**Hand-over after the visit to the regional teaching-aids centre**

The centre lends class sets to schools and mends them in its own workshop, at its own cost. It wants a tracked robot car kit that pupils screw together and program with a micro:bit card. With its sister centres it would take 2,000 kits a year.

What they need:
- Ready to run, it goes into a tray bay 180 mm wide, 170 mm long and 140 mm high. At most 850 g with cell and card.
- At least 0.2 m/s on the flat, turning on the spot, and up a carpeted 20° ramp. At least 7 mm clear under the body.
- It follows 19 mm black tape on a pale board. It notices a wall from 50 mm to 3 m away, straight ahead and up to 80° to either side.
- It survives a hand leaning on the body (100 N), the card being pushed home (30 N), a 5 N push on its forward-looking sensor at a wall, and tracks held fast by pupils.
- Indoors, with chalk dust and carpet fluff.

Given:
- Card edge 51.6 mm wide and 1.6 mm thick, contacts at 1.27 mm pitch.
- Their stock of 3.7 V lithium cells, 18 mm across and 65 mm long, charged in the robot overnight from 5 V micro-USB leads.

Repairs: any worn piece must come off with hand tools, without soldering, and be sold singly. They complained about kits where one broken corner meant a new body.

Cost: €45 ex works, without cell and card.

Our side is the usual teaching-kit set-up: machining, moulding, printing, sheet and board work in house or nearby, with casting, plating, rubber and catalogue drive parts from regular suppliers.

---

**What the classroom asks of the drive**

1. *Torque.* I size at the 850 g limit, 8.3 N. A 20° ramp asks 8.3 × sin 20° / 2 = 1.4 N of each track. With 135 mm of track per wheel turn, the lever is 21.5 mm, so 0.031 N m. Turning on the spot at a friction coefficient of 1 asks 8.3 × 82.5 / 4 = 171 N mm. Over tracks 136 mm apart that is 1.26 N each, or 0.027 N m. A 25 mm gearmotor rated at 0.07 N m (0.25 stalled) covers both and leaves room for track friction.

2. *The leaning hand.* I take 100 N on the open deck, 30 mm off centre and 33 mm ahead of the middle. The nearest wheel gets 100 × 98/136 × 72.75/82.5 = 64 N. On a drive wheel this bends the 4 mm motor shaft where its flat begins, 18 mm from the track's middle: 64 × 18 / 5.2 mm³ = 220 MPa, against about 340 for C45. A micro gearmotor with a 3 mm shaft would see at least 430 MPa, so it is out.

**Two long motors in a narrow body**

3. *Diagonal drives.* Each motor is 61 mm long. End to end they need 122 mm inside the body, which makes the robot 191 mm wide; the bay allows 180. So the left track is driven at the front and the right one at the rear. The motors lie parallel, their axes 82.5 mm apart, in a body 92 mm wide inside.

4. *Folded box.* A moulded tub would hide the leads as well, but a tool at an assumed €12,000 adds €6 to each of the first year's kits. A box of 2 mm 5052 aluminium, 96 × 133 × 34.5 mm, needs only a drilling jig. Its side walls take the motor faces directly. A flat floor plate, held by four screws, closes it 8.5 mm above the ground. Clinch nuts for these screws could be changed only with a press, so clip-on nuts grip the box's lips and slide off by hand once the floor is down. Their lower leaves keep the floor 0.5 mm off the lips.

**Tracks and wheels that can be mended**

5. *Link track.* A one-piece rubber belt needs a mould and is scrap when torn. A bought chain of 40 acetal links on steel pins, 7.5 mm pitch and 25 mm wide, can be opened at any pin.

6. *Wheels from flat discs.* Each wheel is two 18-tooth discs of 2 mm sheet on three 13 mm posts. That puts the discs 15 mm apart, middle to middle, in the track's two rows of windows. All eight discs share one outline; only the centre differs.

7. *Drive hub.* A brass coupling clamps on the shaft's flat. Its 12 mm hexagon turns the inner disc, and one screw in its end holds the wheel.

8. *Idlers.* Each runs on two shielded 3 × 7 × 3 mm flanged bearings, because of the fluff. A 13 mm spacer between the inner rings takes the axle screw's clamping force, so the balls do not. The axle slides 2 mm each way in a slot. That takes up 8 mm of chain, more than one link.

**Looking ahead and down**

9. *One turning head.* Fixed sensors would need several modules to cover both sides. One ultrasonic module on a 9 g servo turns 90° each way. At full turn its face stays at least 4 mm from the cell holder. The servo hangs in an acrylic plate on four posts. A laser-cut cat face pushes on to the module's two cans.

10. *Tape.* Five reflective sensors stand 15 mm apart, so 19 mm tape anywhere under the row lies under at least one. Their board fits between front wall and left gearbox with 0.4 mm on each side. It is 69 mm wide, because the clip-on nuts leave 70 mm between them as the floor closes; a board of 71 mm would strike them.

**One cell for everything**

11. *Supply.* Two stalled motors (1 A each), the stalled servo (0.65 A), lamps and logic take 3.1 A at 5 V. From a cell at 3.3 V and 90 % efficiency that is 3.1 × 5 / (3.3 × 0.9) = 5.2 A. Hence a 3.5 A boost converter and a 6 A fuse. The slide switch is rated at only 0.3 A, so it shuts the converter down instead of carrying the current.

12. *Driver board.* It stands 10 mm above the deck, because the sockets under it are 5.5 mm high and the leads need the rest. The card stands upright at the rear. The cell lies across the front.

13. *Leads.* All plug in. Motor, servo and line-sensor leads rise through one 24 × 22 mm deck opening between the motors. The head's four wires arch behind it as slack for turning. The openings have tumbled edges and no grommets.

**Making**

- Box: laser-cut, six bends, drilled, tapped, tumbled, anodised. Corners stay open, so nothing is welded.
- Floor plate and discs: laser-cut and anodised; the idler discs' bearing seats are reamed.
- Coupling: turned from 12 mm hexagon bar, which leaves the hexagon as bought.
- Servo plate and face: laser-cut 2.5 mm acrylic.
- Three circuit boards: etched, placed and reflowed.
- Bought: motors, servo, ultrasonic module, tracks, bearings, posts, holder, connectors, screws. One M3 × 6 cap screw serves 34 places.

**Building and mending**

1. The factory slides four clip-on nuts on to the box's lips and solders the boards.
2. Fit idler posts, motors and couplings. Posts and running-gear screws get medium threadlocker, which hand tools still undo.
3. Build four wheels and fit them.
4. Pin each track shut with its idler slid in, draw the idler out to 2 mm of sag, and tighten its stud from below.
5. Fit servo and plate, and lay the leads while the box is open.
6. Screw the line sensor to the floor plate and close the box.
7. Fit the driver board and plug in the leads.
8. Fit the adapter board to the servo. Push the face on to the module in the hand, then plug the module in, so its pins take no push.

With the track off, one screw frees a drive wheel. Retensioning a track means taking the floor off; I accept that to keep the studs inside.

**Check against the brief**

- Width: met, 161 of 180 mm over the tracks. Length: met, 141 mm, and 150 mm at the worst head angle, of 170. Height: met, 121 of 140 mm.
- Mass: met, about 760 g; even with 60 g on top for cell and card, which aren't modelled, 820 of 850 g.
- Ground clearance: met, 8.5 mm against 7.
- Speed: not shown. 110 rpm gives 1.83 × 135 = 0.25 m/s, but these 6 V motors get 5 V: if 110 rpm is the 6 V figure, at most 0.21 m/s is left, before the bridge's drop. The speed at 5 V must be worked out; if short, the gears must be faster than 45:1.
- Turning on the spot: met, 0.027 of 0.07 N m.
- Ramp: torque suffices; grip to be tested, since hard acetal needs a coefficient of 0.36.
- Wall sensing: the module's 20 mm to 4 m and 90° each way cover it; met.
- Tape: spacing suits; reading at 8.5 mm height to be tested.
- Hand, 100 N: drive shafts hold, even at the deck's edge over the axle: 100 × 116/136 = 85 N, 295 MPa. The gearbox bearing's load limit has to come from its supplier. Over an idler, the post heels on its washer and pulls about 85 × 19.5 / 2.35 = 705 N in its brass M3 stud, which holds only while tight. To be tested; if it yields, the stud must be steel.
- Card, 30 N: met. The rear posts take 27 N over a 52 mm span, 33 MPa in a 25 mm strip of board; FR4 bears over 300.
- Sensor push, 5 N: to be tested. The module stands on four 0.64 mm pins, which see 5 × 8.3 / 0.175 mm³ = 240 MPa, and more if only one can is hit, since that twists them too. A harder knock bends them; if 5 N does, a bracket must back the module.
- Held tracks: the discs' teeth take the stall torque, 0.25 N m / 21.6 mm = 12 N, about 5 MPa at one tooth; gearboxes, windings, converter and motor bridge to be tested. If they overheat, the stall current must be limited.
- Card and cell fit: met, with 0.2 mm at each end of the card, and for the cell a trough 18.6 mm wide with springs 62.8 mm apart. The socket's solder pattern wants checking against its supplier's drawing.
- Overnight charging at 0.5 A: to be tested.
- Dust: idler bearings are shielded, gearboxes are not sealed. To be tested.
- Repairs: missed in part. Card socket, cell holder, switch and connectors are soldered, so when one wears its whole board is changed. The rest comes off with hand tools. Card socket, cell holder and switch must become units that screw down and plug into the driver board, the holder's plug rated for the 6 A fuse; the room and cost of these changes, and the 30 N card push on the new socket, have to be worked out before release. The model has none of these changes yet: it still has the soldered socket, holder and switch. The connectors have no cheap cure, so the centre must also agree before release to changing a board when one wears. Deck and walls are one folded piece, so a broken corner still means a new body: open, until the walls screw on singly or the centre agrees.
- Cost: not costed, so the €45 is open until the parts list is priced, before release. Flat laser-cut pieces, one disc outline, bought tracks and no moulds serve it.

design.py (build123d, millimetres) builds the pieces and their assembly, and ends with product, the parts list, where each made piece names the folder of its shop programs. Its other words: bodies: what moves as one, the first standing still; joins: how the copies of a body hold; joints: a tree, each at 0 in the pose drawn; couples: gears, screws, belts and cables; rolls: how it runs on the floor; cables: drawn only; order: each copy with the way it comes from, and how far; show: about six seconds of the product at work; along: threaded on before the wire is fixed; in_place: wound, tied or threaded where it sits; yearly: how many are made in a year; spec: the ratings, loads, sizes and flows of such a product; drives: what moves each axis. Part 1 of 2:

FILE: design.py
"""Tracked micro:bit robot: a folded box on two link tracks, with a panning ultrasonic head."""

from math import cos, pi, radians, sin

from build123d import *


ON_FLOOR = (Align.CENTER, Align.CENTER, Align.MIN)
HANGING = (Align.CENTER, Align.CENTER, Align.MAX)

# Fasteners
M3, M3_CORE, M3_CLEAR, M2_CLEAR = 3, 2.5, 3.2, 2.2
SINK_D, SUNK_HEAD = 6.3, 5.5  # for ISO 7046 M3
CLIP_HOLE, CLIP_W, CLIP_T, CLIP_THROAT, CLIP_REACH, CLIP_HUB = 4.2, 8, 0.5, 5, 3.2, (5, 3)  # clip-on nuts M3; their lower leaf lies between lip and floor
WASHER_D, WASHER_T = 7, 0.5
POST_AF, POST_STUD = 4.7, 6
WHEEL_POST, AXLE_POST, BOARD_POST, SERVO_POST = 13, 10, 10, 13
AXLE_SCREW = 25
SPACER_D, SPACER_BORE = 4.2, 3.1  # bears on the inner rings only

# Tracks; a link lies along x, with its own pin at the origin and its tread toward +z
PITCH, TEETH, RUN_LINKS, TRACK_W = 7.5, 18, 11, 25
LINKS = TEETH + 2 * RUN_LINKS
PIN_CIRCLE = PITCH / 2 / sin(pi / TEETH)
PIN_D, PIN_SUNK = 1.2, 0.4
KNUCKLE_R, KNUCKLE_GAP, LINK_WEB = 1.6, 0.2, 1.2
TIGHT_KNUCKLES = [(-1.6, 1.6), (5.2, 8.9), (10.7, TRACK_W / 2)]
FREE_KNUCKLES = [(1.8, 5), (9.1, 10.5)]
WINDOW_IN, WINDOW_OUT = 6.2, 8.9
GROUSER_H, GROUSER_FROM, GROUSER_TO, GROUSER_STEP, GROUSER_FLAT = 3.2, 0.4, 2.2, 0.5, 9.5
RIB_W, RIB_H, HORN_H = 0.9, 2, 3.2

# Wheels
SHEET = 2
TIP_R, ROOT_R, TOOTH_TIP, TOOTH_ROOT = 22.7, 19.9, 1.5, 4.3
RIM_R, HUB_R, SPOKE_W, POST_CIRCLE = 16.6, 9, 5.6, 9
DRIVE_CLOCK, IDLER_CLOCK = 20, 100
BEARING_D, BEARING_W, FLANGE_D, FLANGE_W = 7, 3, 8.1, 0.8  # F683ZZ
BEARING_SEAT, SEAT_MOUTH = BEARING_D - 0.01, BEARING_D + 0.6
FLANGE_GAP = 0.2  # between flange and disc: it takes up the scatter of discs and posts, so that the screw never loads the balls
SPACER_L = WHEEL_POST + 2 * (SHEET + FLANGE_GAP + FLANGE_W - BEARING_W)
TAKE_UP = 2  # each idler slides so far each way to set its track's slack, in all more than one link's worth
HEX_AF, HEX_PLAY, NECK_D, NECK_L, GRUB_AT, GRUB_CLOCK = 12, 0.2, 10, 9, 4, 60
HEX_L = WHEEL_POST + SHEET
END_THREAD, END_DRILL = 6, 8.5
AXLE_Z = PIN_CIRCLE + GROUSER_H
WHEELBASE, AXLE_MID = RUN_LINKS * PITCH, -1.5
FRONT_Y, REAR_Y = AXLE_MID - WHEELBASE / 2, AXLE_MID + WHEELBASE / 2

# Gearmotor, 25GA-370 face: two M3 holes 17 apart, boss 7, shaft 4 with a flat
GEARBOX_D, GEARBOX_L, CAN_D, CAN_L, ENCODER_L = 25, 21, 24.4, 31, 9
MOTOR_HOLES, BOSS_D, BOSS_L, SHAFT_D, SHAFT_L, SHAFT_FLAT, SHAFT_CHAMFER = 17, 7, 2.5, 4, 12, 1.5, 0.5

# Chassis
BOX_W, BOX_L, BOX_H, DECK, BEND_R = 96, 133, 34.5, 45.5, 2
BOX_BOTTOM = DECK - BOX_H
FLOOR_TOP = BOX_BOTTOM - CLIP_T
CORNER_GAP, RELIEF_R, END_WALL_GAP, FLOOR_CORNER = 4.2, 1, 1, 4
LIP_W, LIP_NOTCH, FLOOR_SCREW, FLOOR_SCREW_L = 12, 16, (40.5, 56.5), 8
FLOOR_SCREWS = [(i * FLOOR_SCREW[0], j * FLOOR_SCREW[1]) for i in (-1, 1) for j in (-1, 1)]
NOSE, EYE = (27, 8), (9, 31, 5)
SMILE, BROW = (12.8, 27.3, 18, 1.8), (4.2, 35.6, 37.2, 1.5)
SPARE_DECK_HOLES = [(i * x, y, 3) for i in (-1, 1) for x, y in ((30, -50), (30, -40), (15, 57))]
REAR_HOLES = [(x, z) for x in (-8.5, 0, 8.5) for z in (18, 35)]
SIDE_HOLES, SIDE_DRILLED, SIDE_SLOT = [(12, 27.5, 4), (19.5, 27.5, 3)], [(2.5, 19), (2.5, 36.5)], (-7.5, 27.5, 8, 5)
CABLE_WAY = (0, 11, 24, 22)
WALL_IN, POST_END = BOX_W / 2 - SHEET, BOX_W / 2 + WASHER_T + AXLE_POST
INNER_DISC_X = POST_END + FLANGE_W + FLANGE_GAP
OUTER_DISC_X = INNER_DISC_X + SHEET + WHEEL_POST
TRACK_X = (INNER_DISC_X + OUTER_DISC_X + SHEET) / 2
NECK_X = INNER_DISC_X - NECK_L
BORE_DEPTH = WALL_IN + SHAFT_L - NECK_X  # the coupling stops on the shaft's end, its wheel in line with the idler

# Servo, 9 g class: case 22.2 x 11.8, 32.2 over the lugs, holes 28 apart
SERVO_L, SERVO_W, SERVO_LUGS, SERVO_HOLES = 22.2, 11.8, 32.2, 28
LUG_Z, LUG_T, CASE_H, TOWER_H, SPLINE_D, SPLINE_TOP, SERVO_H = 16, 2.5, 22.5, 26.5, 4.8, 29.5, 31
SERVO_Y, SERVO_PLAY, SERVO_WINDOW = -46, 0.4, (15.5, 23)
SERVO_SEAMS, SEAM = (4.5, 20), 0.2
LEAD_Z, LEAD_ROOT = 5, (3.8, 1, 1.4)
LEAD_NOTCH = (4.4, 1.4)  # lets the root of the servo's lead through the plate
OUTPUT_OFFSET = (SERVO_L - SERVO_W) / 2
PAN_Y = SERVO_Y - OUTPUT_OFFSET
ACRYLIC, PLATE_W, PLATE_L, PLATE_CORNER = 2.5, 33, 34, 3
PLATE_POSTS = [(i * 13, j * 9.5) for i in (-1, 1) for j in (-1, 1)]
PLATE_Z = DECK + SERVO_POST
SERVO_Z = PLATE_Z + ACRYLIC - LUG_Z
HORN_SCREW_X, HORN_ARM, HORN_FLOOR = 8, 2, 0.8

# Head; places are measured from the pan axis
PCB = 1.6
ADAPTER_Z = SERVO_Z + SERVO_H
ADAPTER_W, ADAPTER_FRONT, ADAPTER_REAR, ADAPTER_CORNERS, ADAPTER_BORE = 31, -11.5, 17.5, (5, 8), 4.6
HEADER_Y, HEADER_H, HEADER_PITCH, HEAD_SOCKET_Y = -5.7, 8.3, 2.54, 11.5
SONAR_W, SONAR_H, SONAR_Y, EYES_Z = 45, 20, -11.3, 94.2
EYE_D, EYE_L, EYE_PITCH, CRYSTAL_Z = 16, 12, 26, 7.6  # the cans of an HC-SR04P
MESH_D, MESH_T, MESH_PITCH = 12.8, 0.3, 1
EYE_PLAY, EYE_FLOAT = 0.3, 0.6  # the eyes are oblong, for the scatter of the cans' pitch
# Cut acrylic cannot hold a push fit on the cans, so a tapered spring tongue presses each against the top of its eye, with 2 N
TONGUE_ROOT, TONGUE_TIP, TONGUE_T, TONGUE_SLIT = 197, 281, (2.2, 1.6, 1), 0.6
TONGUE_PAD_R, TONGUE_BEND = 1, 0.3
PIN_ENDS = 1.5  # the face stops on the ends of the module's four pins
PIN_ROW = ADAPTER_Z + PCB + HEADER_H + 0.32 - EYES_Z
FACE_Y = SONAR_Y - PIN_ENDS
# Half of the face, from between the cans
CHIN, JAW, CHEEK, TEMPLE, EAR_TIP, EAR_ROOT = (0, -28.4), (17, -23.8), (28, -11.5), (26.4, 7), (15.3, 27.3), (8, 14.5)
WHISKERS, WHISKER_W = [((18.2, -13), (29.5, -9.6)), ((16.6, -18), (27.5, -15))], 1.3
CAT_NOSE, CAT_MOUTH = (-11.4, 5.6, 3), [(0, -17.6), (4, -18.8), (7.8, -17.3)]

# Driver board
BOARD_W, BOARD_FRONT, BOARD_REAR, BOARD_CORNER = 85, -26.5, 62, 2
BOARD_Z = DECK + BOARD_POST
BOARD_POSTS = [(i * x, y) for i in (-1, 1) for x, y in ((32.5, -22.7), (26, 58))]
HOLDER_L, HOLDER_W, HOLDER_H, HOLDER_Y, HOLDER_END = 77.7, 20.9, 21.3, -8.4, 2.6  # for an 18650 cell, 18 x 65
HOLDER_PINS, HOLDER_PIN_HOLE, LEAF_T = 72.9, 1.6, 0.3
CONTACT_X = (HOLDER_PINS + LEAF_T) / 2
HOLDER_STEPS = [(12.5, 7), (12.5, 11), (24.5, 11), (28, 14.5)]
HOLDER_FLOOR, RIVET_Z, RIVET_D, RIVET_HEAD = 1.7, 15.5, 1.6, (2.8, 0.5)
HOLDER_SCREWS = [(x, HOLDER_Y) for x in (-27.6, 28)]  # the holder's own two holes; nylon screws, sunk under the cell
# Socket for the micro:bit's edge, 51.6 x 1.6 with pads at 1.27; the slot's ends keep the pads on their contacts
CARD_L, CARD_W, CARD_H, CARD_Y, CARD_SLOT = 54.8, 5.6, 10.2, 49.3, (52, 1.8, 7.5)
CARD_PITCH, CARD_POLES = 1.27, 40
CARD_PEGS, CARD_PEG_HOLE = [(26.55, 0), (-26.55, 1)], 1.45
SWITCH_AT, USB_AT = (-36, 57), (35, 59.3)
SWITCH_BODY, SWITCH_LID, KNOB_W, KNOB_H, KNOB_TRAVEL = (9, 3.6, 3.5), 0.3, 1.5, 2, 2  # C&K JS202011JCQN
# JST PH sockets and plugs
PH_PITCH, PH_H, PH_DEPTH, PH_CAVITY, PH_GRIP = 2, 5.5, 6, (3.4, 5), 1.9
# Sockets under the board: side, place along the edge, poles
SOCKETS = {"left motor": (1, 41.6, 2), "right motor": (1, 32.2, 2), "left spare": (1, 18.8, 6), "right spare": (1, 1.4, 6),
           "servo": (-1, 40, 3), "sonar": (-1, 27.4, 4), "line": (-1, 11, 7)}
SOCKET_X = BOARD_W / 2 - 0.8

# Line sensor
LINE_W, LINE_FRONT, LINE_REAR, LINE_Y, LINE_PITCH, LINE_CHANNELS = 69, -5.2, 5.8, -58.9, 15, 5  # passes between the lips' nuts
LINE_TAB = (19.5, 14)  # carries the socket, beside the tail of the left motor
LINE_SOCKET = ((LINE_TAB[0] - LINE_W) / 2, 12.5)
LINE_SCREWS = [(i * 1.5 * LINE_PITCH, 0) for i in (-1, 1)]
LINE_WINDOW = (6.4, 10.8)  # for a TCRT5000, 5.8 x 10.2 x 7
LINE_CLIPS, LINE_CLIP_HOLE = 3.8, 2.5  # for its two clips
LINE_SPACER, LINE_SPACER_D, LINE_SCREW = 5, 6, 12  # the sensors end flush with the floor plate's underside
LINE_Z = FLOOR_TOP + LINE_SPACER

WIRE_D = 1.1


def polar(radius, angle):
    return radius * cos(radians(angle)), radius * sin(radians(angle))


def arc_slot(points, width):
    """A round-ended slot along an arc through three points."""
    with BuildSketch() as slot:
        SlotArc(Edge.make_three_point_arc(*points), width)
    return slot.sketch


# ---------------------------------------------------------------- chassis

def smiley():
    with BuildSketch() as face:
        with Locations((0, NOSE[0])):
            Circle(NOSE[1] / 2)
        x, z, d = EYE
        with Locations((-x, z), (x, z)):
            Circle(d / 2)
        half, ends, top, width = BROW
        for middle in (-x, x):
            add(arc_slot([(middle - half, ends), (middle, top), (middle + half, ends)], width))
        half, ends, low, width = SMILE
        add(arc_slot([(-half, ends), (0, low), (half, ends)], width))
    return face.sketch


def side_openings(motor_y, idler_y):
    with BuildSketch() as holes:
        for y, z, d in [*SIDE_HOLES, (motor_y, AXLE_Z, BOSS_D + 0.2)]:
            with Locations((y, z)):
                Circle(d / 2)
        with Locations((idler_y, AXLE_Z)):
            SlotCenterToCenter(2 * TAKE_UP, M3_CLEAR)
        with Locations(SIDE_SLOT[:2]):
            SlotOverall(*SIDE_SLOT[2:])
    return holes.sketch


def deck_openings():
    with BuildSketch() as holes:
        with Locations((0, SERVO_Y)):
            RectangleRounded(*SERVO_WINDOW, 0.5)
        with Locations(CABLE_WAY[:2]):
            RectangleRounded(*CABLE_WAY[2:], 4)
    return holes.sketch


DECK_TAPPED = [*BOARD_POSTS, *[(x, SERVO_Y + y) for x, y in PLATE_POSTS]]  # M3, so that each post stands on its whole face
DECK_DRILLED = [*SPARE_DECK_HOLES, *[(0, SERVO_Y + i * SERVO_HOLES / 2, M2_CLEAR) for i in (-1, 1)]]
AXLES = {1: (FRONT_Y, REAR_Y), -1: (REAR_Y, FRONT_Y)}  # side: motor, idler


def make_chassis_box():
    outer = BEND_R + SHEET
    with BuildPart() as box:
        with BuildSketch(Plane.XZ):  # deck, side walls and their lips
            with Locations((0, DECK - BOX_H / 2)):
                RectangleRounded(BOX_W, BOX_H, outer)
                RectangleRounded(BOX_W - 2 * SHEET, BOX_H - 2 * SHEET, BEND_R, mode=Mode.SUBTRACT)
            with Locations((0, BOX_BOTTOM)):
                Rectangle(BOX_W - 2 * LIP_W, 4 * SHEET, mode=Mode.SUBTRACT)
        extrude(amount=BOX_L / 2 - CORNER_GAP, both=True)
        with BuildSketch(Plane.YZ):  # end walls
            with Locations((0, DECK - BOX_H)):
                RectangleRounded(BOX_L, 2 * BOX_H, outer)
                RectangleRounded(BOX_L - 2 * SHEET, 2 * (BOX_H - SHEET), BEND_R, mode=Mode.SUBTRACT)
            with Locations((0, BOX_BOTTOM + END_WALL_GAP)):
                Rectangle(2 * BOX_L, 2 * BOX_H, align=(Align.CENTER, Align.MAX), mode=Mode.SUBTRACT)
        extrude(amount=BOX_W / 2 - CORNER_GAP, both=True)

        with BuildSketch(Plane.XY.offset(DECK)):
            add(deck_openings())
            for x, y, d in [*DECK_DRILLED, *[(x, y, M3) for x, y in DECK_TAPPED]]:
                with Locations((x, y)):
                    Circle(d / 2)
        extrude(amount=-SHEET, mode=Mode.SUBTRACT)
        with BuildSketch(Plane.XZ.offset(BOX_L / 2)):
            add(smiley())
        extrude(amount=-SHEET, mode=Mode.SUBTRACT)
        with BuildSketch(Plane.XZ.offset(-BOX_L / 2)):
            with Locations(*REAR_HOLES):
                Circle(M3 / 2)
        extrude(amount=SHEET, mode=Mode.SUBTRACT)
        with BuildSketch(Plane.XY.offset(BOX_BOTTOM)):
            with Locations(*FLOOR_SCREWS):
                Circle(CLIP_HOLE / 2)
        extrude(amount=SHEET, mode=Mode.SUBTRACT)
        for side, (motor_y, idler_y) in AXLES.items():
            with BuildSketch(Plane.YZ.offset(side * BOX_W / 2)):
                add(side_openings(motor_y, idler_y))
                with Locations(*SIDE_DRILLED):
                    Circle(M3 / 2)
            extrude(amount=-side * SHEET, mode=Mode.SUBTRACT)
            with BuildSketch(Plane.YZ.offset(side * BOX_W / 2)):  # the lip makes room for the gearbox
                with Locations((motor_y, BOX_BOTTOM)):
                    RectangleRounded(LIP_NOTCH, 2 * (outer + RELIEF_R), RELIEF_R)
            extrude(amount=-side * LIP_W, mode=Mode.SUBTRACT)
            with Locations(*[Plane((side * BOX_W / 2, motor_y + i * MOTOR_HOLES / 2, AXLE_Z), z_dir=(side, 0, 0)) for i in (-1, 1)]):
                CounterSinkHole(M3_CLEAR / 2, SINK_D / 2, SHEET, 90)
    return box.part


LINE_EYES = [((k - (LINE_CHANNELS - 1) / 2) * LINE_PITCH, 0) for k in range(LINE_CHANNELS)]
FLOOR_SINKS = [*FLOOR_SCREWS, *[(x, LINE_Y + y) for x, y in LINE_SCREWS]]


def floor_outline():
    with BuildSketch() as plate:
        RectangleRounded(BOX_W, BOX_L, FLOOR_CORNER)
        with Locations(*[(x, LINE_Y + y) for x, y in LINE_EYES]):
            RectangleRounded(*LINE_WINDOW, 0.5, mode=Mode.SUBTRACT)
    return plate.sketch


def make_floor_plate():
    with BuildPart() as plate:
        extrude(floor_outline(), SHEET)
        with Locations(*[Plane((x, y, 0), z_dir=(0, 0, -1)) for x, y in FLOOR_SINKS]):
            CounterSinkHole(M3_CLEAR / 2, SINK_D / 2, SHEET, 90)
    return plate.part


# ---------------------------------------------------------------- wheels and tracks

def disc_outline():
    """Teeth, three windows and three post holes, the same on all discs."""
    with BuildSketch() as windows:
        Circle(RIM_R)
        Circle(HUB_R, mode=Mode.SUBTRACT)
        with PolarLocations(RIM_R, 3):
            Rectangle(2 * RIM_R, SPOKE_W, mode=Mode.SUBTRACT)
        fillet(windows.vertices(), 2)
    with BuildSketch() as disc:
        Circle(ROOT_R)
        foot = ROOT_R - 0.2
        with PolarLocations(0, TEETH):
            Polygon((foot, -TOOTH_ROOT / 2), (TIP_R, -TOOTH_TIP / 2), (TIP_R, TOOTH_TIP / 2), (foot, TOOTH_ROOT / 2), align=None)
        fillet([v for v in disc.vertices() if Vector(v).length < ROOT_R + 0.1], 1)
        fillet([v for v in disc.vertices() if Vector(v).length > TIP_R], 0.6)
        add(windows.sketch, mode=Mode.SUBTRACT)
        with PolarLocations(POST_CIRCLE, 3):
            Circle(M3_CLEAR / 2, mode=Mode.SUBTRACT)
    return disc.sketch


def make_idler_disc():
    with BuildPart() as disc:
        extrude(disc_outline(), SHEET)
        with Locations((0, 0, SHEET)):
            CounterSinkHole(BEARING_SEAT / 2, SEAT_MOUTH / 2, SHEET, 90)  # seat of an F683ZZ bearing
    return disc.part


def make_inner_drive_disc():
    with BuildPart() as disc:
        extrude(disc_outline(), SHEET)
        with BuildSketch():  # keyed to the coupling
            RegularPolygon((HEX_AF + HEX_PLAY) / 2, 6, major_radius=False, rotation=30)
        extrude(amount=SHEET, mode=Mode.SUBTRACT)
    return disc.part


def make_outer_drive_disc():
    with BuildPart() as disc:
        extrude(disc_outline(), SHEET)
        Hole(M3_CLEAR / 2)
    return disc.part


EDGE_BREAK, HEX_END_D = 0.4, 12.8
COUPLING_L = NECK_L + HEX_L


def drill_point(d):
    """Length of the cone of a 118 degree drill."""
    return d / 2 * cos(radians(59)) / sin(radians(59))


def make_coupling():
    """Neck at z = 0, bored for a 4 mm motor shaft; the outer disc is screwed to the far end."""
    over = HEX_AF / 2 + 2
    with BuildPart() as coupling:
        with BuildSketch():
            RegularPolygon(HEX_AF / 2, 6, major_radius=False)
        extrude(amount=COUPLING_L)
        with BuildSketch(Plane.XZ):
            Polygon((0, BORE_DEPTH), (SHAFT_D / 2, BORE_DEPTH), (SHAFT_D / 2, EDGE_BREAK), (SHAFT_D / 2 + EDGE_BREAK, 0),
                    (NECK_D / 2 - EDGE_BREAK, 0), (NECK_D / 2, EDGE_BREAK), (NECK_D / 2, NECK_L), (over, NECK_L),
                    (over, COUPLING_L - over + HEX_END_D / 2), (HEX_END_D / 2, COUPLING_L),
                    (M3 / 2, COUPLING_L), (M3 / 2, COUPLING_L - END_THREAD), (M3_CORE / 2, COUPLING_L - END_THREAD),
                    (M3_CORE / 2, COUPLING_L - END_DRILL), (0, COUPLING_L - END_DRILL - drill_point(M3_CORE)), align=None)
        revolve(axis=Axis.Z, mode=Mode.INTERSECT)
        with BuildSketch(Plane.XZ):
            with Locations((0, GRUB_AT)):
                Circle(M3 / 2)
        extrude(amount=NECK_D, mode=Mode.SUBTRACT)
    return coupling.part


def across_link(y):
    """The plane across a link's width at y; its normal points to -y."""
    return Plane.XZ.offset(-y)


def track_link():
    clear = KNUCKLE_R + KNUCKLE_GAP
    far, half = PITCH - clear, TRACK_W / 2
    with BuildPart() as link:
        with BuildSketch():  # web between the tooth windows
            Polygon((clear, 0), (far, 0), (far, WINDOW_IN), (0, WINDOW_IN), (0, TIGHT_KNUCKLES[1][0]), (clear, TIGHT_KNUCKLES[1][0]), align=None)
            with Locations((0, 0)):
                Rectangle(clear, TIGHT_KNUCKLES[0][1], align=Align.MIN)
            with Locations((far, FREE_KNUCKLES[0][0])):
                Rectangle(clear, FREE_KNUCKLES[0][1] - FREE_KNUCKLES[0][0], align=Align.MIN)
        extrude(amount=LINK_WEB / 2, both=True)
        with BuildSketch():  # side rail round the window
            (a, b), outer = FREE_KNUCKLES[1], TIGHT_KNUCKLES[2][0]
            Polygon((clear, WINDOW_OUT), (far - 1, WINDOW_OUT), (far, a), (PITCH, a), (PITCH, b), (far - 1.5, b), (clear, half - 0.6), (1, half), (0, half), (0, outer), (clear, outer), align=None)
        extrude(amount=KNUCKLE_R - 0.4, both=True)
        for x, spans in ((0, TIGHT_KNUCKLES), (PITCH, FREE_KNUCKLES)):
            for start, end in spans:
                with BuildSketch(across_link(end)):
                    with Locations((x, 0)):
                        Circle(KNUCKLE_R)
                extrude(amount=end - max(start, 0))
        with BuildSketch():  # ribs: one beside the window, and half of the V
            with Locations((GROUSER_TO - 0.5, WINDOW_IN - RIB_W)):
                Rectangle(far - GROUSER_TO + 0.5, RIB_W, align=Align.MIN)
            Polygon((GROUSER_TO, 2.2), (far - 0.6, 0), (far, 0), (far, 0.7), (GROUSER_TO, 3.2), align=None)
        extrude(amount=RIB_H)
        with BuildSketch(Plane.YZ, mode=Mode.PRIVATE) as crown:  # grouser, bridging the neighbour's knuckles
            Polygon((0, 0), (half, 0), (half, KNUCKLE_R - 0.4), (half - 1.2, GROUSER_H - 0.7), (GROUSER_FLAT, GROUSER_H), (0, GROUSER_H), align=None)
        bar = extrude(crown.sketch, PITCH, dir=(1, 0, 0), mode=Mode.PRIVATE)
        with BuildSketch(mode=Mode.PRIVATE) as plan:
            Polygon((GROUSER_FROM + GROUSER_STEP, 0), (GROUSER_TO + GROUSER_STEP, 0), (GROUSER_TO + GROUSER_STEP, 3.5), (GROUSER_TO, 5),
                    (GROUSER_TO, half), (GROUSER_FROM, half), (GROUSER_FROM, 5), (GROUSER_FROM + GROUSER_STEP, 3.5), align=None)
        bar &= extrude(plan.sketch, GROUSER_H, mode=Mode.PRIVATE)
        for start, end in FREE_KNUCKLES:
            bar -= Pos(0, start - KNUCKLE_GAP) * Box(clear, end - start + 2 * KNUCKLE_GAP, clear, align=Align.MIN, mode=Mode.PRIVATE)
        add(bar)
        with BuildSketch(Plane.XZ):  # guide horn between the discs
            Polygon((PITCH / 2 - 1.5, 0), (PITCH / 2 - 0.6, -HORN_H), (PITCH / 2 + 0.6, -HORN_H), (PITCH / 2 + 1.5, 0), align=None)
        extrude(amount=-LINK_WEB / 2)
        with BuildSketch(across_link(half)):  # hinge pin, its end sunk in the outer knuckle
            Circle(PIN_D / 2)
        extrude(amount=half)
        with BuildSketch(across_link(half)):
            Circle(PIN_D / 2 + 0.1)
        extrude(amount=PIN_SUNK, mode=Mode.SUBTRACT)
        mirror(about=Plane.XZ)
    return link.part


def link_places():
    """Hinge (y, z) and heading of each link, from the front of the top run, rearward and round."""
    step, hinges = 360 / TEETH, []
    for centre, start, way in ((REAR_Y, 90, 1), (FRONT_Y, -90, -1)):
        hinges += [(centre - way * (RUN_LINKS - k) * PITCH, AXLE_Z + way * PIN_CIRCLE, start - 90) for k in range(RUN_LINKS)]
        for k in range(TEETH // 2):
            y, z = polar(PIN_CIRCLE, start - k * step)
            hinges.append((centre + y, AXLE_Z + z, start - 90 - (k + 0.5) * step))
    return hinges


def make_track():
    """The closed loop of pinned links, as it lies round its wheels."""
    link = track_link()
    with BuildPart() as track:  # links and pins are one solid
        with Locations(*[Pos(0, y, z) * Rot(heading, 0, 0) * Rot(0, 0, 90) for y, z, heading in link_places()]):
            add(link)
    return track.part


# ---------------------------------------------------------------- head

def servo_plate_outline():
    with BuildSketch() as plate:
        RectangleRounded(PLATE_W, PLATE_L, PLATE_CORNER)
        Rectangle(SERVO_W + SERVO_PLAY, SERVO_L + SERVO_PLAY, mode=Mode.SUBTRACT)
        with Locations((0, -SERVO_L / 2)):  # the lead's notch runs out into the front screw hole
            RectangleRounded(LEAD_NOTCH[0], 2 * LEAD_NOTCH[1], 0.4, mode=Mode.SUBTRACT)
            Rectangle(M2_CLEAR - 0.6, SERVO_HOLES - SERVO_L, mode=Mode.SUBTRACT)
        with Locations(*PLATE_POSTS):
            Circle(M3_CLEAR / 2, mode=Mode.SUBTRACT)
        with GridLocations(0, SERVO_HOLES, 1, 2):
            Circle(M2_CLEAR / 2, mode=Mode.SUBTRACT)
    return plate.sketch


def make_servo_plate():
    with BuildPart() as plate:
        extrude(servo_plate_outline(), ACRYLIC)
    return plate.part


def eye_hole():
    """About the can's axis. The tongue is drawn free, its pad standing into the can by as much as it bends."""
    rim = EYE_D / 2 + EYE_PLAY
    angles = (TONGUE_ROOT, (TONGUE_ROOT + TONGUE_TIP) / 2, TONGUE_TIP)
    slit = [polar(rim + thickness + TONGUE_SLIT / 2, angle) for thickness, angle in zip(TONGUE_T, angles)]
    with BuildSketch() as hole:
        with Locations((0, -EYE_PLAY / 2)):
            SlotOverall(EYE_D + EYE_PLAY + EYE_FLOAT, EYE_D + EYE_PLAY)
        with Locations((0, TONGUE_BEND - EYE_D / 2 - TONGUE_PAD_R)):
            Circle(TONGUE_PAD_R, mode=Mode.SUBTRACT)
        add(arc_slot(slit, TONGUE_SLIT))
        SlotArc(Edge.make_line(polar(rim - 1, TONGUE_TIP), slit[-1]), TONGUE_SLIT)
    return hole.sketch


def cat_outline():
    with BuildSketch() as face:
        with BuildLine():
            ThreePointArc(CHIN, JAW, CHEEK)
            ThreePointArc(CHEEK, TEMPLE, EAR_TIP)
            Polyline(EAR_TIP, EAR_ROOT, (0, EAR_ROOT[1]), CHIN)
        make_face()
        for corner, radius in ((EAR_ROOT, 3), (EAR_TIP, 0.5)):
            fillet(face.vertices().sort_by_distance((*corner, 0))[0], radius)
        with Locations((EYE_PITCH / 2, 0)):
            add(eye_hole(), mode=Mode.SUBTRACT)
        for root, tip in WHISKERS:
            SlotCenterPoint(tip, root, WHISKER_W, mode=Mode.SUBTRACT)
        mirror(about=Plane.YZ)
        with Locations((0, CRYSTAL_Z)):
            SlotOverall(10.6, 4.2, mode=Mode.SUBTRACT)
        z, width, height = CAT_NOSE
        with Locations((0, z)):
            SlotOverall(width, height, mode=Mode.SUBTRACT)
            Rectangle(1.8, z - CAT_MOUTH[0][1], align=(Align.CENTER, Align.MAX), mode=Mode.SUBTRACT)
        for side in (-1, 1):
            add(arc_slot([(side * x, y) for x, y in CAT_MOUTH], WHISKER_W), mode=Mode.SUBTRACT)
    return face.sketch


def make_cat_face():
    with BuildPart() as face:
        extrude(cat_outline(), ACRYLIC)
    return face.part


# ---------------------------------------------------------------- boards

def driver_outline():
    with BuildSketch() as board:
        with Locations((0, (BOARD_FRONT + BOARD_REAR) / 2)):
            RectangleRounded(BOARD_W, BOARD_REAR - BOARD_FRONT, BOARD_CORNER)
    return board.sketch


def line_outline():
    with BuildSketch() as board:
        with Locations((-LINE_W / 2, LINE_FRONT)):
            Rectangle(LINE_W, LINE_REAR - LINE_FRONT, align=Align.MIN)
        with Locations((-LINE_W / 2, LINE_REAR)):
            Rectangle(*LINE_TAB, align=Align.MIN)
        fillet(board.vertices(), 1)
    return board.sketch


def adapter_outline():
    with BuildSketch() as board:
        with Locations((0, (ADAPTER_FRONT + ADAPTER_REAR) / 2)):
            Rectangle(ADAPTER_W, ADAPTER_REAR - ADAPTER_FRONT)
        fillet(board.vertices().group_by(Axis.Y)[0], ADAPTER_CORNERS[0])
        fillet(board.vertices().group_by(Axis.Y)[-1], ADAPTER_CORNERS[1])
    return board.sketch


def make_driver_board():
    with BuildPart() as board:
        extrude(driver_outline(), PCB)
        with Locations(*BOARD_POSTS, *HOLDER_SCREWS):
            Hole(M3_CLEAR / 2)
        with Locations(*[(x, CARD_Y + y) for x, y in CARD_PEGS]):
            Hole(CARD_PEG_HOLE / 2)
        with Locations((-HOLDER_PINS / 2, HOLDER_Y), (HOLDER_PINS / 2, HOLDER_Y)):
            Hole(HOLDER_PIN_HOLE / 2)
    return board.part


def make_line_sensor_board():
    with BuildPart() as board:
        extrude(line_outline(), PCB)
        with Locations(*LINE_SCREWS):
            Hole(M3_CLEAR / 2)
        with Locations(*LINE_EYES):
            with GridLocations(LINE_CLIPS, 0, 2, 1):
                Hole(LINE_CLIP_HOLE / 2)
    return board.part


def make_adapter_board():
    with BuildPart() as board:
        extrude(adapter_outline(), PCB)
        Hole(ADAPTER_BORE / 2)
        with GridLocations(2 * HORN_SCREW_X, 0, 2, 1):
            Hole(M2_CLEAR / 2)
    return board.part


# ---------------------------------------------------------------- bought parts

def make_cap_screw(length):
    """ISO 4762 M3."""
    with BuildPart() as screw:
        Cylinder(2.75, 3, align=ON_FLOOR)
        Cylinder(M3 / 2, length, align=HANGING)
        rims = screw.edges().filter_by(GeomType.CIRCLE).sort_by(Axis.Z)
        chamfer([rims[0], rims[-1]], 0.3)
        with BuildSketch(Plane.XY.offset(3)):
            RegularPolygon(1.25, 6, major_radius=False)
        extrude(amount=-1.65, mode=Mode.SUBTRACT)
    return screw.part


def make_cross_screw(profile, recess):
    """A cross-recessed screw from its half section; recess: width and depth."""
    with BuildPart() as screw:
        with BuildSketch(Plane.XZ):
            Polygon(*profile, align=None)
        revolve(axis=Axis.Z)
        with BuildSketch(Plane.XY.offset(profile[0][1])):
            Rectangle(recess[0], recess[0] / 4)
            Rectangle(recess[0] / 4, recess[0])
        extrude(amount=-recess[1], mode=Mode.SUBTRACT)
    return screw.part


def make_countersunk_screw(length):
    """ISO 7046 M3."""
    return make_cross_screw([(0, 0), (SUNK_HEAD / 2, 0), (SUNK_HEAD / 2, (SUNK_HEAD - SINK_D) / 2), (M3 / 2, (M3 - SINK_D) / 2),
                             (M3 / 2, 0.3 - length), (1.2, -length), (0, -length)], (2.8, 1.2))


def make_servo_screw():
    """ISO 7045 M2 x 8."""
    return make_cross_screw([(0, 1.6), (1.2, 1.6), (2, 0.7), (2, 0), (1, 0), (1, -7.75), (0.75, -8), (0, -8)], (2, 1))


def make_horn_screw():
    """Pan head tapping screw 2 x 4."""
    return make_cross_screw([(0, 1.2), (1.2, 1.2), (1.75, 0.6), (1.75, 0), (1, 0), (1, -3.4), (0.5, -4), (0, -4)], (1.8, 0.8))


def make_hexagon(flats, height, bore, depth=None, stud=0):
    """A nut or a post; a stud hangs below z = 0."""
    with BuildPart() as post:
        with BuildSketch():
            RegularPolygon(flats / 2, 6, major_radius=False)
        extrude(amount=height)
        with BuildSketch(Plane.XZ):
            Polygon((0, 0), (flats / 2, 0), (0.6 * flats, 0.06 * flats), (0.6 * flats, height - 0.06 * flats), (flats / 2, height), (0, height), align=None)
        revolve(axis=Axis.Z, mode=Mode.INTERSECT)
        with Locations((0, 0, height)):
            Hole(bore / 2, depth)
        if stud:
            Cylinder(M3 / 2, stud, align=HANGING)
            chamfer(post.edges().sort_by(Axis.Z)[0], 0.3)
    return post.part


def make_clip_nut():
    """Its fold is toward -x, round the lip's edge; the lip's upper face is at z = 0."""
    with BuildPart() as nut:
        with BuildSketch(Plane.XZ):
            with Locations((-CLIP_THROAT - CLIP_T, -SHEET - CLIP_T)):
                Rectangle(CLIP_T + CLIP_THROAT + CLIP_REACH, SHEET + 2 * CLIP_T, align=Align.MIN)
            with Locations((-CLIP_THROAT, -SHEET)):
                Rectangle(2 * CLIP_THROAT, SHEET, align=Align.MIN, mode=Mode.SUBTRACT)
        extrude(amount=CLIP_W / 2, both=True)
        Cylinder(CLIP_HUB[0] / 2, CLIP_HUB[1], align=ON_FLOOR)
        Cylinder(M3_CLEAR / 2, 2 * SHEET, align=HANGING, mode=Mode.SUBTRACT)
        Hole(M3 / 2)
    return nut.part


def make_ring(outside, height, bore):
    """A washer or a spacer."""
    with BuildPart() as ring:
        Cylinder(outside / 2, height, align=ON_FLOOR)
        Hole(bore / 2)
    return ring.part


def make_bearing_outer_ring():
    """Flange below z = 0, shields on both faces."""
    with BuildPart() as ring:
        Cylinder(BEARING_D / 2, BEARING_W - FLANGE_W, align=ON_FLOOR)
        chamfer(ring.edges().sort_by(Axis.Z)[-1], 0.15)
        Cylinder(FLANGE_D / 2, FLANGE_W, align=HANGING)
        Hole(2.2)
        with Locations((0, 0, -FLANGE_W), (0, 0, BEARING_W - FLANGE_W)):
            Cylinder(3, 0.4, mode=Mode.SUBTRACT)
    return ring.part


def make_bearing_inner_ring():
    with BuildPart() as ring:
        with Locations((0, 0, -FLANGE_W)):
            Cylinder(2.15, BEARING_W, align=ON_FLOOR)
        Hole(M3 / 2)
    return ring.part


MOTOR_TAIL = GEARBOX_L + CAN_L + 2
MOTOR_SOCKET = Plane((9, 0, -MOTOR_TAIL - PCB - PH_H / 2), x_dir=(0, 1, 0), z_dir=(1, 0, 0))


def make_gearmotor():
    """Face at z = 0; gearbox, can, encoder board and its socket lie behind it."""
    with BuildPart() as motor:
        Cylinder(GEARBOX_D / 2, GEARBOX_L, align=HANGING)
        chamfer(motor.edges().filter_by(GeomType.CIRCLE), 0.3)
        Cylinder(BOSS_D / 2, BOSS_L, align=ON_FLOOR)
        with Locations((0, 0, -GEARBOX_L)):
            Cylinder(CAN_D / 2, CAN_L, align=HANGING)
            Cylinder(3.2, MOTOR_TAIL - GEARBOX_L, align=HANGING)
        with BuildSketch(Plane.XY.offset(-MOTOR_TAIL)):
            Circle(CAN_D / 2 - 0.5)
            Rectangle(15, 16, align=(Align.MIN, Align.CENTER))
        extrude(amount=-PCB)
        with Locations((0, 0, -MOTOR_TAIL)):
            Cylinder(1, ENCODER_L - 2, align=HANGING)
        with Locations((0, 0, 3 - GEARBOX_L - CAN_L - ENCODER_L)):
            Cylinder(7, 3, align=HANGING)
        add(MOTOR_SOCKET * make_socket(6))
        with Locations((0, 0, BOSS_L)):
            Hole(SHAFT_D / 2 + 0.02, BOSS_L + 8)
        with GridLocations(MOTOR_HOLES, 0, 2, 1):
            Hole(M3 / 2, 5.5)
    return motor.part


def make_motor_shaft():
    with BuildPart() as shaft:
        with Locations((0, 0, -8)):
            Cylinder(SHAFT_D / 2 - 0.01, SHAFT_L + 8, align=ON_FLOOR)
        chamfer(shaft.edges().sort_by(Axis.Z)[-1], SHAFT_CHAMFER)
        with Locations((SHAFT_FLAT, 0, SHAFT_L - 8)):
            Box(SHAFT_D, SHAFT_D, 8, align=(Align.MIN, Align.CENTER, Align.MIN), mode=Mode.SUBTRACT)
    return shaft.part


def make_servo_case():
    with BuildPart() as case:
        with BuildSketch():
            RectangleRounded(SERVO_W, SERVO_L, 0.8)
        extrude(amount=CASE_H)
        with BuildSketch(*[Plane.XY.offset(z) for z in SERVO_SEAMS]):  # seams of the base and the gear cover
            Rectangle(SERVO_W, SERVO_L)
            RectangleRounded(SERVO_W - 2 * SEAM, SERVO_L - 2 * SEAM, 0.6, mode=Mode.SUBTRACT)
        extrude(amount=SEAM, mode=Mode.SUBTRACT)
        with Locations((0, -SERVO_L / 2, LEAD_Z)):
            Box(LEAD_ROOT[0], 2 * LEAD_ROOT[1], LEAD_ROOT[2])
        with BuildSketch(Plane.XY.offset(LUG_Z)):
            RectangleRounded(SERVO_W, SERVO_LUGS, 0.8)
            with GridLocations(0, SERVO_HOLES, 1, 2):
                Circle(M2_CLEAR / 2, mode=Mode.SUBTRACT)
            with GridLocations(0, SERVO_LUGS, 1, 2):
                Rectangle(1.2, 3, mode=Mode.SUBTRACT)
        extrude(amount=LUG_T)
        with BuildSketch(Plane.XY.offset(CASE_H)):
            with Locations((0, -OUTPUT_OFFSET)):
                Circle(SERVO_W / 2 - 0.1)
            with Locations((0, 0.5)):
                Circle(2.8)
        extrude(amount=TOWER_H - CASE_H)
        with Locations((0, -OUTPUT_OFFSET, TOWER_H)):
            Hole(SPLINE_D / 2 + 0.03, 6)
    return case.part


def make_servo_output():
    with BuildPart() as spline:
        with Locations((0, 0, TOWER_H - 6)):
            Cylinder(SPLINE_D / 2, SPLINE_TOP - TOWER_H + 6, align=ON_FLOOR)
        with Locations((0, 0, SPLINE_TOP)):
            Hole(0.8, 5)
    return spline.part


def make_servo_horn():
    with BuildPart() as horn:
        with BuildSketch(Plane.XY.offset(SERVO_H)):
            Polygon((-11.5, -2.2), (0, -3.2), (11.5, -2.2), (11.5, 2.2), (0, 3.2), (-11.5, 2.2), align=None)
            with GridLocations(23, 0, 2, 1):
                Circle(2.2)
        extrude(amount=-HORN_ARM)
        with Locations((0, 0, SERVO_H)):
            Cylinder(3.5, SERVO_H - TOWER_H - 0.5, align=HANGING)
            CounterBoreHole(M2_CLEAR / 2, 2.2, SERVO_H - SPLINE_TOP - HORN_FLOOR)
            with GridLocations(2 * HORN_SCREW_X, 0, 2, 1):
                Hole(0.8)
            with GridLocations(23, 0, 2, 1):
                Hole(0.6)
        with Locations((0, 0, SPLINE_TOP)):
            Cylinder(SPLINE_D / 2, SPLINE_TOP, align=HANGING, mode=Mode.SUBTRACT)
    return horn.part


def make_sonar_board():
    """The ultrasonic module lies on its back: its cans stand on z = 0, its top edge is toward +y."""
    with BuildPart() as board:
        Box(SONAR_W, SONAR_H, PCB, align=HANGING)
        with GridLocations(SONAR_W - 3, SONAR_H - 3, 2, 2):
            Hole(0.75)
        with Locations((0, PIN_ROW)):
            with GridLocations(HEADER_PITCH, 0, 4, 1):
                Hole(0.5)
        with Locations((-8, 0.5, -PCB), (8, 0.5, -PCB)):  # two columns of resistors between the chips
            with GridLocations(0, 1.7, 1, 9):
                Box(2, 1, 0.5, align=HANGING)
    return board.part


def make_sonar_can():
    with BuildPart() as can:
        Cylinder(EYE_D / 2, EYE_L, align=ON_FLOOR)
        fillet(can.edges().sort_by(Axis.Z)[-1], 0.6)
        with Locations((0, 0, EYE_L)):
            Hole(MESH_D / 2, 1)
        with Locations((0, 0, EYE_L - 1.2)):  # the crimp behind the rim
            Torus(EYE_D / 2 + 0.1, 0.25, mode=Mode.SUBTRACT)
    return can.part


def make_sonar_mesh():
    with BuildPart() as mesh:
        Cylinder(MESH_D / 2, MESH_T, align=ON_FLOOR)
        with BuildSketch(Plane.XY.offset(MESH_T)):  # the weave, as grooves
            with GridLocations(0, MESH_PITCH, 1, int(MESH_D / MESH_PITCH)):
                Rectangle(MESH_D, MESH_PITCH / 3)
        extrude(amount=-MESH_T / 2, mode=Mode.SUBTRACT)
    return mesh.part


def make_sonar_crystal():
    with BuildPart() as crystal:
        with BuildSketch():
            SlotOverall(10, 3.6)
        extrude(amount=3.4)
    return crystal.part


def make_sonar_chip():
    with BuildPart() as chip:
        Box(4, 9, 1.6, align=HANGING)
        with GridLocations(0, 1.27, 1, 7):
            Box(6, 0.4, 0.7, align=HANGING)
    return chip.part


def make_sonar_pins():
    """Four angled pins at 2.54 in their strip, on the back of the module."""
    back, top = HEADER_Y - SONAR_Y, PIN_ROW
    with BuildPart() as pins:
        with Locations((0, top, -PCB)):
            Box(4 * HEADER_PITCH, 2.5, 2.5, align=HANGING)
            with GridLocations(HEADER_PITCH, 0, 4, 1):
                Box(0.64, 0.64, back - PCB + 0.32, align=HANGING)
                Box(0.64, 0.64, PCB + PIN_ENDS, align=ON_FLOOR)
        with Locations((0, top, -back)):
            with GridLocations(HEADER_PITCH, 0, 4, 1):
                Box(0.64, 6, 0.64, align=(Align.CENTER, Align.MAX, Align.CENTER))
    return pins.part


def make_sonar_header():
    with BuildPart() as header:
        Box(4 * HEADER_PITCH + 0.4, 2.5, HEADER_H, align=ON_FLOOR)
        with Locations((0, 0, HEADER_H)):
            with GridLocations(HEADER_PITCH, 0, 4, 1):
                Box(0.64, 0.6, 6.5, align=HANGING, mode=Mode.SUBTRACT)
    return header.part


def plug_section(poles):
    """A PH plug's nose, with its key on the -y side."""
    with BuildSketch() as nose:
        Rectangle(poles * PH_PITCH + 0.6, PH_CAVITY[0])
        Rectangle(poles * PH_PITCH - 2, PH_CAVITY[0] / 2 + 0.5, align=(Align.CENTER, Align.MAX))
    return nose.sketch


def make_socket(poles):
    """JST PH; its mouth is toward +z."""
    with BuildPart() as socket:
        Box(poles * PH_PITCH + 3.4, PH_H, PH_DEPTH, align=ON_FLOOR)
        extrude(Pos(0, 0, PH_DEPTH) * plug_section(poles), -PH_CAVITY[1], mode=Mode.SUBTRACT)
        with GridLocations(PH_PITCH, 0, poles, 1):
            Cylinder(0.25, PH_DEPTH - 1.5, align=ON_FLOOR)
        with Locations((0, PH_H / 2, PH_DEPTH)):  # two slits free the wall that latches the plug
            with GridLocations((poles - 1) * PH_PITCH + 1, 0, 2, 1):
                Box(0.6, PH_H - PH_CAVITY[0], 3, align=HANGING, mode=Mode.SUBTRACT)
    return socket.part


def make_plug(poles):
    """JST PHR, where it sits in its socket."""
    with BuildPart() as plug:
        extrude(Pos(0, 0, PH_DEPTH) * plug_section(poles), -PH_CAVITY[1])
        with Locations((0, 0, PH_DEPTH)):
            Box(poles * PH_PITCH + 1.8, 4.5, PH_GRIP, align=ON_FLOOR)
        with GridLocations(PH_PITCH, 0, poles, 1):
            Cylinder(0.25, PH_DEPTH - 1, align=ON_FLOOR, mode=Mode.SUBTRACT)
    return plug.part


def make_cell_holder():
    inner, (lug, low), (_, high) = HOLDER_L / 2 - HOLDER_END, *HOLDER_STEPS[:2]
    ends = [Plane((i * HOLDER_L / 2, 0, 0), x_dir=(0, i, 0), z_dir=(i, 0, 0)) for i in (-1, 1)]
    with BuildPart() as holder:
        with BuildSketch(Plane.XZ) as side:
            Polygon((0, 0), (HOLDER_L / 2, 0), (HOLDER_L / 2, HOLDER_H), (inner, HOLDER_H), (inner, HOLDER_STEPS[-1][1]),
                    *HOLDER_STEPS[::-1], (0, low), align=None)
            for corner, radius in (((lug, high), 2.5), ((inner, HOLDER_STEPS[-1][1]), 1)):
                fillet(side.vertices().sort_by_distance((*corner, 0))[0], radius)
            mirror(about=Plane.YZ)
        extrude(amount=HOLDER_W / 2, both=True)
        chamfer(holder.edges().filter_by(Axis.X).group_by(Axis.Z)[-1], 1.2)
        with BuildSketch(Plane.YZ):
            with Locations((0, 11.3)):
                Circle(9.3)
                Rectangle(18.6, HOLDER_H, align=(Align.CENTER, Align.MIN))
            with Locations((0, HOLDER_FLOOR)):
                Rectangle(7, 3, align=(Align.CENTER, Align.MIN))
        extrude(amount=CONTACT_X, both=True, mode=Mode.SUBTRACT)
        with GridLocations(HOLDER_PINS, 0, 2, 1):
            Box(LEAF_T, 1.4, 2 * HOLDER_FLOOR, mode=Mode.SUBTRACT)
        with Locations(*[(x, 0, HOLDER_FLOOR) for x, _ in HOLDER_SCREWS]):
            CounterSinkHole(M3_CLEAR / 2, SINK_D / 2, HOLDER_FLOOR, 90)
        with Locations((0, 0, HOLDER_FLOOR)):  # the gate's dimple
            Hole(3, 0.2)
        with BuildSketch(*ends):  # two flutes and a slot in each end wall
            with GridLocations(9, 0, 2, 1):
                Rectangle(1.6, 2 * HOLDER_H)
            Rectangle(2, 17)
        extrude(amount=-0.6, mode=Mode.SUBTRACT)
        with Locations(*[end * Pos(0, RIVET_Z) for end in ends]):
            CounterBoreHole(RIVET_D / 2, RIVET_HEAD[0] / 2, RIVET_HEAD[1], HOLDER_END)
    return holder.part


def make_cell_contact():
    """A leaf riveted to the end wall at x = 0, bowed toward the cell."""
    wall = HOLDER_L / 2 - CONTACT_X
    with BuildPart() as leaf:
        with BuildSketch(Plane.XZ):
            Polygon((0, HOLDER_FLOOR), (0, 18), (-2.2, 18), (-5.2, 11), (-3.6, 6), (-3.3, 6.1), (-4.85, 11), (-2, 17.7), (-LEAF_T, 17.7), (-LEAF_T, HOLDER_FLOOR), align=None)
        extrude(amount=3.2, both=True)
        with Locations((-LEAF_T / 2, 0, HOLDER_FLOOR)):
            Box(LEAF_T, 1.4, 4.5, align=HANGING)
        with Locations(Plane((wall - RIVET_HEAD[1], 0, RIVET_Z), z_dir=(1, 0, 0))):
            Cylinder(RIVET_D / 2, wall - RIVET_HEAD[1], align=HANGING)
            Cylinder(RIVET_HEAD[0] / 2 - 0.2, RIVET_HEAD[1], align=ON_FLOOR)
    return leaf.part


def make_card_socket():
    with BuildPart() as socket:  # without its 80 contact springs
        Box(CARD_L, CARD_W, CARD_H, align=ON_FLOOR)
        with Locations((0, 0, CARD_H)):
            Box(*CARD_SLOT, align=HANGING, mode=Mode.SUBTRACT)
        chamfer(socket.faces().sort_by(Axis.Z)[-1].inner_wires()[0].edges(), 0.5)
        with GridLocations(CARD_PITCH, CARD_W, CARD_POLES, 2):  # a niche over each solder tail
            Box(CARD_PITCH / 2, 1, 0.8, align=ON_FLOOR, mode=Mode.SUBTRACT)
        with Locations(*CARD_PEGS):
            Cylinder(CARD_PEG_HOLE / 2 - 0.08, 1.2, align=HANGING)
    return socket.part


def make_power_switch():
    """The knob stands at off."""
    length, width, height = SWITCH_BODY
    with BuildPart() as switch:  # case and slider are one solid
        Box(length, width, height - SWITCH_LID, align=ON_FLOOR)
        with BuildSketch(Plane.XY.offset(height)):
            Rectangle(length, width - 2 * SWITCH_LID)
            Rectangle(KNOB_W + KNOB_TRAVEL + 0.4, KNOB_W + 0.4, mode=Mode.SUBTRACT)
        extrude(amount=-SWITCH_LID)
        with Locations((-KNOB_TRAVEL / 2, 0, height - SWITCH_LID)):
            Box(KNOB_W, KNOB_W, SWITCH_LID + KNOB_H, align=ON_FLOOR)
    return switch.part


# ---------------------------------------------------------------- places

FLIP = Rot(180, 0, 0)
SIDES = [Location(), Pos(0, 2 * AXLE_MID) * Rot(0, 0, 180)]  # the right drive is the left one turned round
DRIVES = [side * Pos(0, FRONT_Y, AXLE_Z) * Plane.YZ.location for side in SIDES]
IDLERS = [side * Pos(0, REAR_Y, AXLE_Z) * Plane.YZ.location for side in SIDES]
WHEELS = [*[at * Rot(0, 0, DRIVE_CLOCK) for at in DRIVES], *[at * Rot(0, 0, IDLER_CLOCK) for at in IDLERS]]
HUBS = [at * Rot(0, 0, GRUB_CLOCK) for at in WHEELS[:2]]
SPOKES = [Rot(0, 0, 120 * k) * Pos(POST_CIRCLE, 0) for k in range(3)]
WHEEL_OUT = OUTER_DISC_X + SHEET
AXLE_HEAD = POST_END + 2 * BEARING_W + SPACER_L  # the screw clamps ring, spacer and ring to the post, and ends 1 short of the stud
BEARINGS = [at * seat for at in WHEELS[2:] for seat in (Pos(0, 0, POST_END + FLANGE_W), Pos(0, 0, AXLE_HEAD - FLANGE_W) * FLIP)]
PAN = Pos(0, PAN_Y, 0)
SONAR = PAN * Pos(0, SONAR_Y, EYES_Z) * Rot(90, 0, 0)
BOARD_TOP, FLOOR_Z = BOARD_Z + PCB, FLOOR_TOP - SHEET
PORTS = {name: Plane((side * (SOCKET_X - PH_DEPTH), y, BOARD_Z - PH_H / 2), x_dir=(0, side, 0), z_dir=(side, 0, 0)).location for name, (side, y, _) in SOCKETS.items()}
PORTS["head"] = PAN * Pos(0, HEAD_SOCKET_Y, ADAPTER_Z + PCB)
PORTS["floor"] = Pos(0, LINE_Y, LINE_Z + PCB) * Pos(*LINE_SOCKET)
MOTOR_PORTS = [at * Pos(0, 0, WALL_IN) * MOTOR_SOCKET.location for at in DRIVES]


def up(z):
    return Pos(0, 0, z)

if __name__ == "__main__":
    track, cap_screw, sunk_screw = make_track(), make_cap_screw(6), make_countersunk_screw(6)
    idler_disc, inner_disc, outer_disc, coupling = make_idler_disc(), make_inner_drive_disc(), make_outer_drive_disc(), make_coupling()
    motor, shaft, horn_screw, clip_nut = make_gearmotor(), make_motor_shaft(), make_horn_screw(), make_clip_nut()
    wheel_post, nut = make_hexagon(POST_AF, WHEEL_POST, M3), make_hexagon(5.5, 2.4, M3)
    board_post = make_hexagon(POST_AF, BOARD_POST, M3, 6, POST_STUD)
    servo_post = make_hexagon(POST_AF, SERVO_POST, M3, 6, POST_STUD)
    lugs = [Pos(0, SERVO_Y + i * SERVO_HOLES / 2) for i in (-1, 1)]
    eyes = [SONAR * Pos(i * EYE_PITCH / 2, 0) for i in (-1, 1)]
    assembly = Compound(children=[
        Location() * make_chassis_box(),  # Chassis box-1
        *[Pos(x, y, BOX_BOTTOM + SHEET) * Rot(0, 0, 0 if x > 0 else 180) * clip_nut for x, y in FLOOR_SCREWS],  # Lip nut
        up(FLOOR_Z) * make_floor_plate(),  # Floor plate-1
        *[Pos(x, y, FLOOR_Z) * FLIP * make_countersunk_screw(FLOOR_SCREW_L) for x, y in FLOOR_SCREWS],  # Floor screw
        *[at * up(WALL_IN) * motor for at in DRIVES],  # Gearmotor
        *[at * up(WALL_IN) * shaft for at in HUBS],  # Motor shaft
        *[at * Pos(i * MOTOR_HOLES / 2, 0, BOX_W / 2) * sunk_screw for at in DRIVES for i in (-1, 1)],  # Motor screw
        *[at * up(NECK_X) * Rot(0, 0, 90) * coupling for at in HUBS],  # Coupling
        *[at * Pos(SHAFT_FLAT + 6, 0, NECK_X + GRUB_AT) * Rot(0, 90, 0) * sunk_screw for at in HUBS],  # Coupling screw
        *[at * up(INNER_DISC_X) * inner_disc for at in WHEELS[:2]],  # Inner drive disc
        *[at * up(OUTER_DISC_X) * outer_disc for at in WHEELS[:2]],  # Outer drive disc
        *[at * face * idler_disc for at in WHEELS[2:] for face in (up(INNER_DISC_X + SHEET) * FLIP, up(OUTER_DISC_X))],  # Idler disc
        *[at * spoke * up(INNER_DISC_X + SHEET) * Rot(0, 0, 30) * wheel_post for at in WHEELS for spoke in SPOKES],  # Wheel post
        *[at * spoke * face * cap_screw for at in WHEELS for face in (up(INNER_DISC_X) * FLIP, up(WHEEL_OUT)) for spoke in SPOKES],  # Wheel screw
        *[at * up(WHEEL_OUT) * cap_screw for at in WHEELS[:2]],  # Hub screw
        *[at * make_bearing_outer_ring() for at in BEARINGS],  # Bearing outer ring
        *[at * make_bearing_inner_ring() for at in BEARINGS],  # Bearing inner ring
        *[at * up(POST_END + BEARING_W) * make_ring(SPACER_D, SPACER_L, SPACER_BORE) for at in IDLERS],  # Axle spacer
        *[at * up(z) * make_ring(WASHER_D, WASHER_T, M3_CLEAR) for at in IDLERS for z in (WALL_IN - WASHER_T, BOX_W / 2)],  # Axle washer
        *[at * up(POST_END - AXLE_POST) * make_hexagon(POST_AF, AXLE_POST, M3) for at in IDLERS],  # Axle post
        *[at * up(WALL_IN - WASHER_T) * FLIP * board_post for at in IDLERS],  # Axle stud
        *[at * up(AXLE_HEAD) * make_cap_screw(AXLE_SCREW) for at in IDLERS],  # Axle screw
        *[Pos(side * TRACK_X, 0) * track for side in (1, -1)],  # Track
        *[Pos(x, LINE_Y + y, FLOOR_TOP) * make_ring(LINE_SPACER_D, LINE_SPACER, M3_CLEAR) for x, y in LINE_SCREWS],  # Sensor spacer
        Pos(0, LINE_Y, LINE_Z) * make_line_sensor_board(),  # Line sensor board-1
        *[Pos(x, LINE_Y + y, FLOOR_Z) * FLIP * make_countersunk_screw(LINE_SCREW) for x, y in LINE_SCREWS],  # Sensor screw
        *[Pos(x, LINE_Y + y, LINE_Z + PCB) * nut for x, y in LINE_SCREWS],  # Sensor nut
        PORTS["floor"] * make_socket(7),  # Line sensor socket-1
        *[Pos(x, SERVO_Y + y, DECK) * servo_post for x, y in PLATE_POSTS],  # Servo post
        Pos(0, SERVO_Y, PLATE_Z) * make_servo_plate(),  # Servo plate-1
        *[Pos(x, SERVO_Y + y, PLATE_Z + ACRYLIC) * cap_screw for x, y in PLATE_POSTS],  # Plate screw
        Pos(0, SERVO_Y, SERVO_Z) * make_servo_case(),  # Servo case-1
        PAN * up(SERVO_Z) * make_servo_output(),  # Servo output-1
        *[at * up(SERVO_Z + LUG_Z + LUG_T) * make_servo_screw() for at in lugs],  # Servo screw
        *[at * up(PLATE_Z) * FLIP * Rot(0, 0, 30) * make_hexagon(4, 1.6, 2) for at in lugs],  # Servo nut
        PAN * up(SERVO_Z) * make_servo_horn(),  # Servo horn-1
        *[PAN * Pos(i * HORN_SCREW_X, 0, ADAPTER_Z + PCB) * horn_screw for i in (-1, 1)],  # Horn screw
        PAN * up(SERVO_Z + SPLINE_TOP + HORN_FLOOR) * horn_screw,  # Horn screw-3
        PAN * up(ADAPTER_Z) * make_adapter_board(),  # Adapter board-1
        PAN * Pos(0, HEADER_Y, ADAPTER_Z + PCB) * make_sonar_header(),  # Sonar header-1
        PORTS["head"] * make_socket(4),  # Adapter socket-1
        SONAR * make_sonar_board(),  # Sonar board-1
        *[at * make_sonar_can() for at in eyes],  # Sonar can
        *[at * up(EYE_L - 1) * make_sonar_mesh() for at in eyes],  # Sonar mesh
        SONAR * Pos(0, CRYSTAL_Z) * make_sonar_crystal(),  # Sonar crystal-1
        *[SONAR * Pos(x, 1.5, -PCB) * make_sonar_chip() for x in (-16, 0, 16)],  # Sonar chip
        SONAR * make_sonar_pins(),  # Sonar pins-1
        PAN * Pos(0, FACE_Y, EYES_Z) * Rot(90, 0, 0) * make_cat_face(),  # Cat face-1
        *[Pos(x, y, DECK) * board_post for x, y in BOARD_POSTS],  # Board post
        up(BOARD_Z) * make_driver_board(),  # Driver board-1
        *[Pos(x, y, BOARD_TOP) * cap_screw for x, y in BOARD_POSTS],  # Board screw
        Pos(0, HOLDER_Y, BOARD_TOP) * make_cell_holder(),  # Cell holder-1
        *[Pos(0, HOLDER_Y, BOARD_TOP) * Rot(0, 0, turn) * Pos(CONTACT_X, 0) * make_cell_contact() for turn in (0, 180)],  # Cell contact
        *[Pos(x, y, BOARD_TOP + HOLDER_FLOOR) * sunk_screw for x, y in HOLDER_SCREWS],  # Holder screw
        *[Pos(x, y, BOARD_Z) * FLIP * nut for x, y in HOLDER_SCREWS],  # Holder nut
        Pos(0, CARD_Y, BOARD_TOP) * make_card_socket(),  # Card socket-1
        Pos(*SWITCH_AT, BOARD_TOP) * make_power_switch(),  # Power switch-1
        *[PORTS[name] * make_socket(2) for name in ("left motor", "right motor")],  # Motor socket
        *[PORTS[name] * make_socket(6) for name in ("left spare", "right spare")],  # Spare socket
        PORTS["servo"] * make_socket(3),  # Servo socket-1
        PORTS["sonar"] * make_socket(4),  # Sonar socket-1
        PORTS["line"] * make_socket(7),  # Line socket-1
        *[PORTS[name] * make_plug(2) for name in ("left motor", "right motor")],  # Motor plug
        *[at * make_plug(6) for at in MOTOR_PORTS],  # Encoder plug
        PORTS["servo"] * make_plug(3),  # Servo plug-1
        *[PORTS[name] * make_plug(4) for name in ("sonar", "head")],  # Sonar plug
        *[PORTS[name] * make_plug(7) for name in ("line", "floor")],  # Line plug
    ])


# ---------------------------------------------------------------- the product

UP, DOWN = (0, 0, 1), (0, 0, -1)


def copies(piece, first, last=None):
    return [f"{piece}-{k}" for k in range(first, (last or first) + 1)]


def male(d, pitch, start, end):
    return {"male": True, "d": d, "pitch": pitch, "from": [0, 0, start], "to": [0, 0, end]}


def female(start, end, x=0, y=0):
    return {"male": False, "d": M3, "pitch": 0.5, "from": [x, y, start], "to": [x, y, end]}
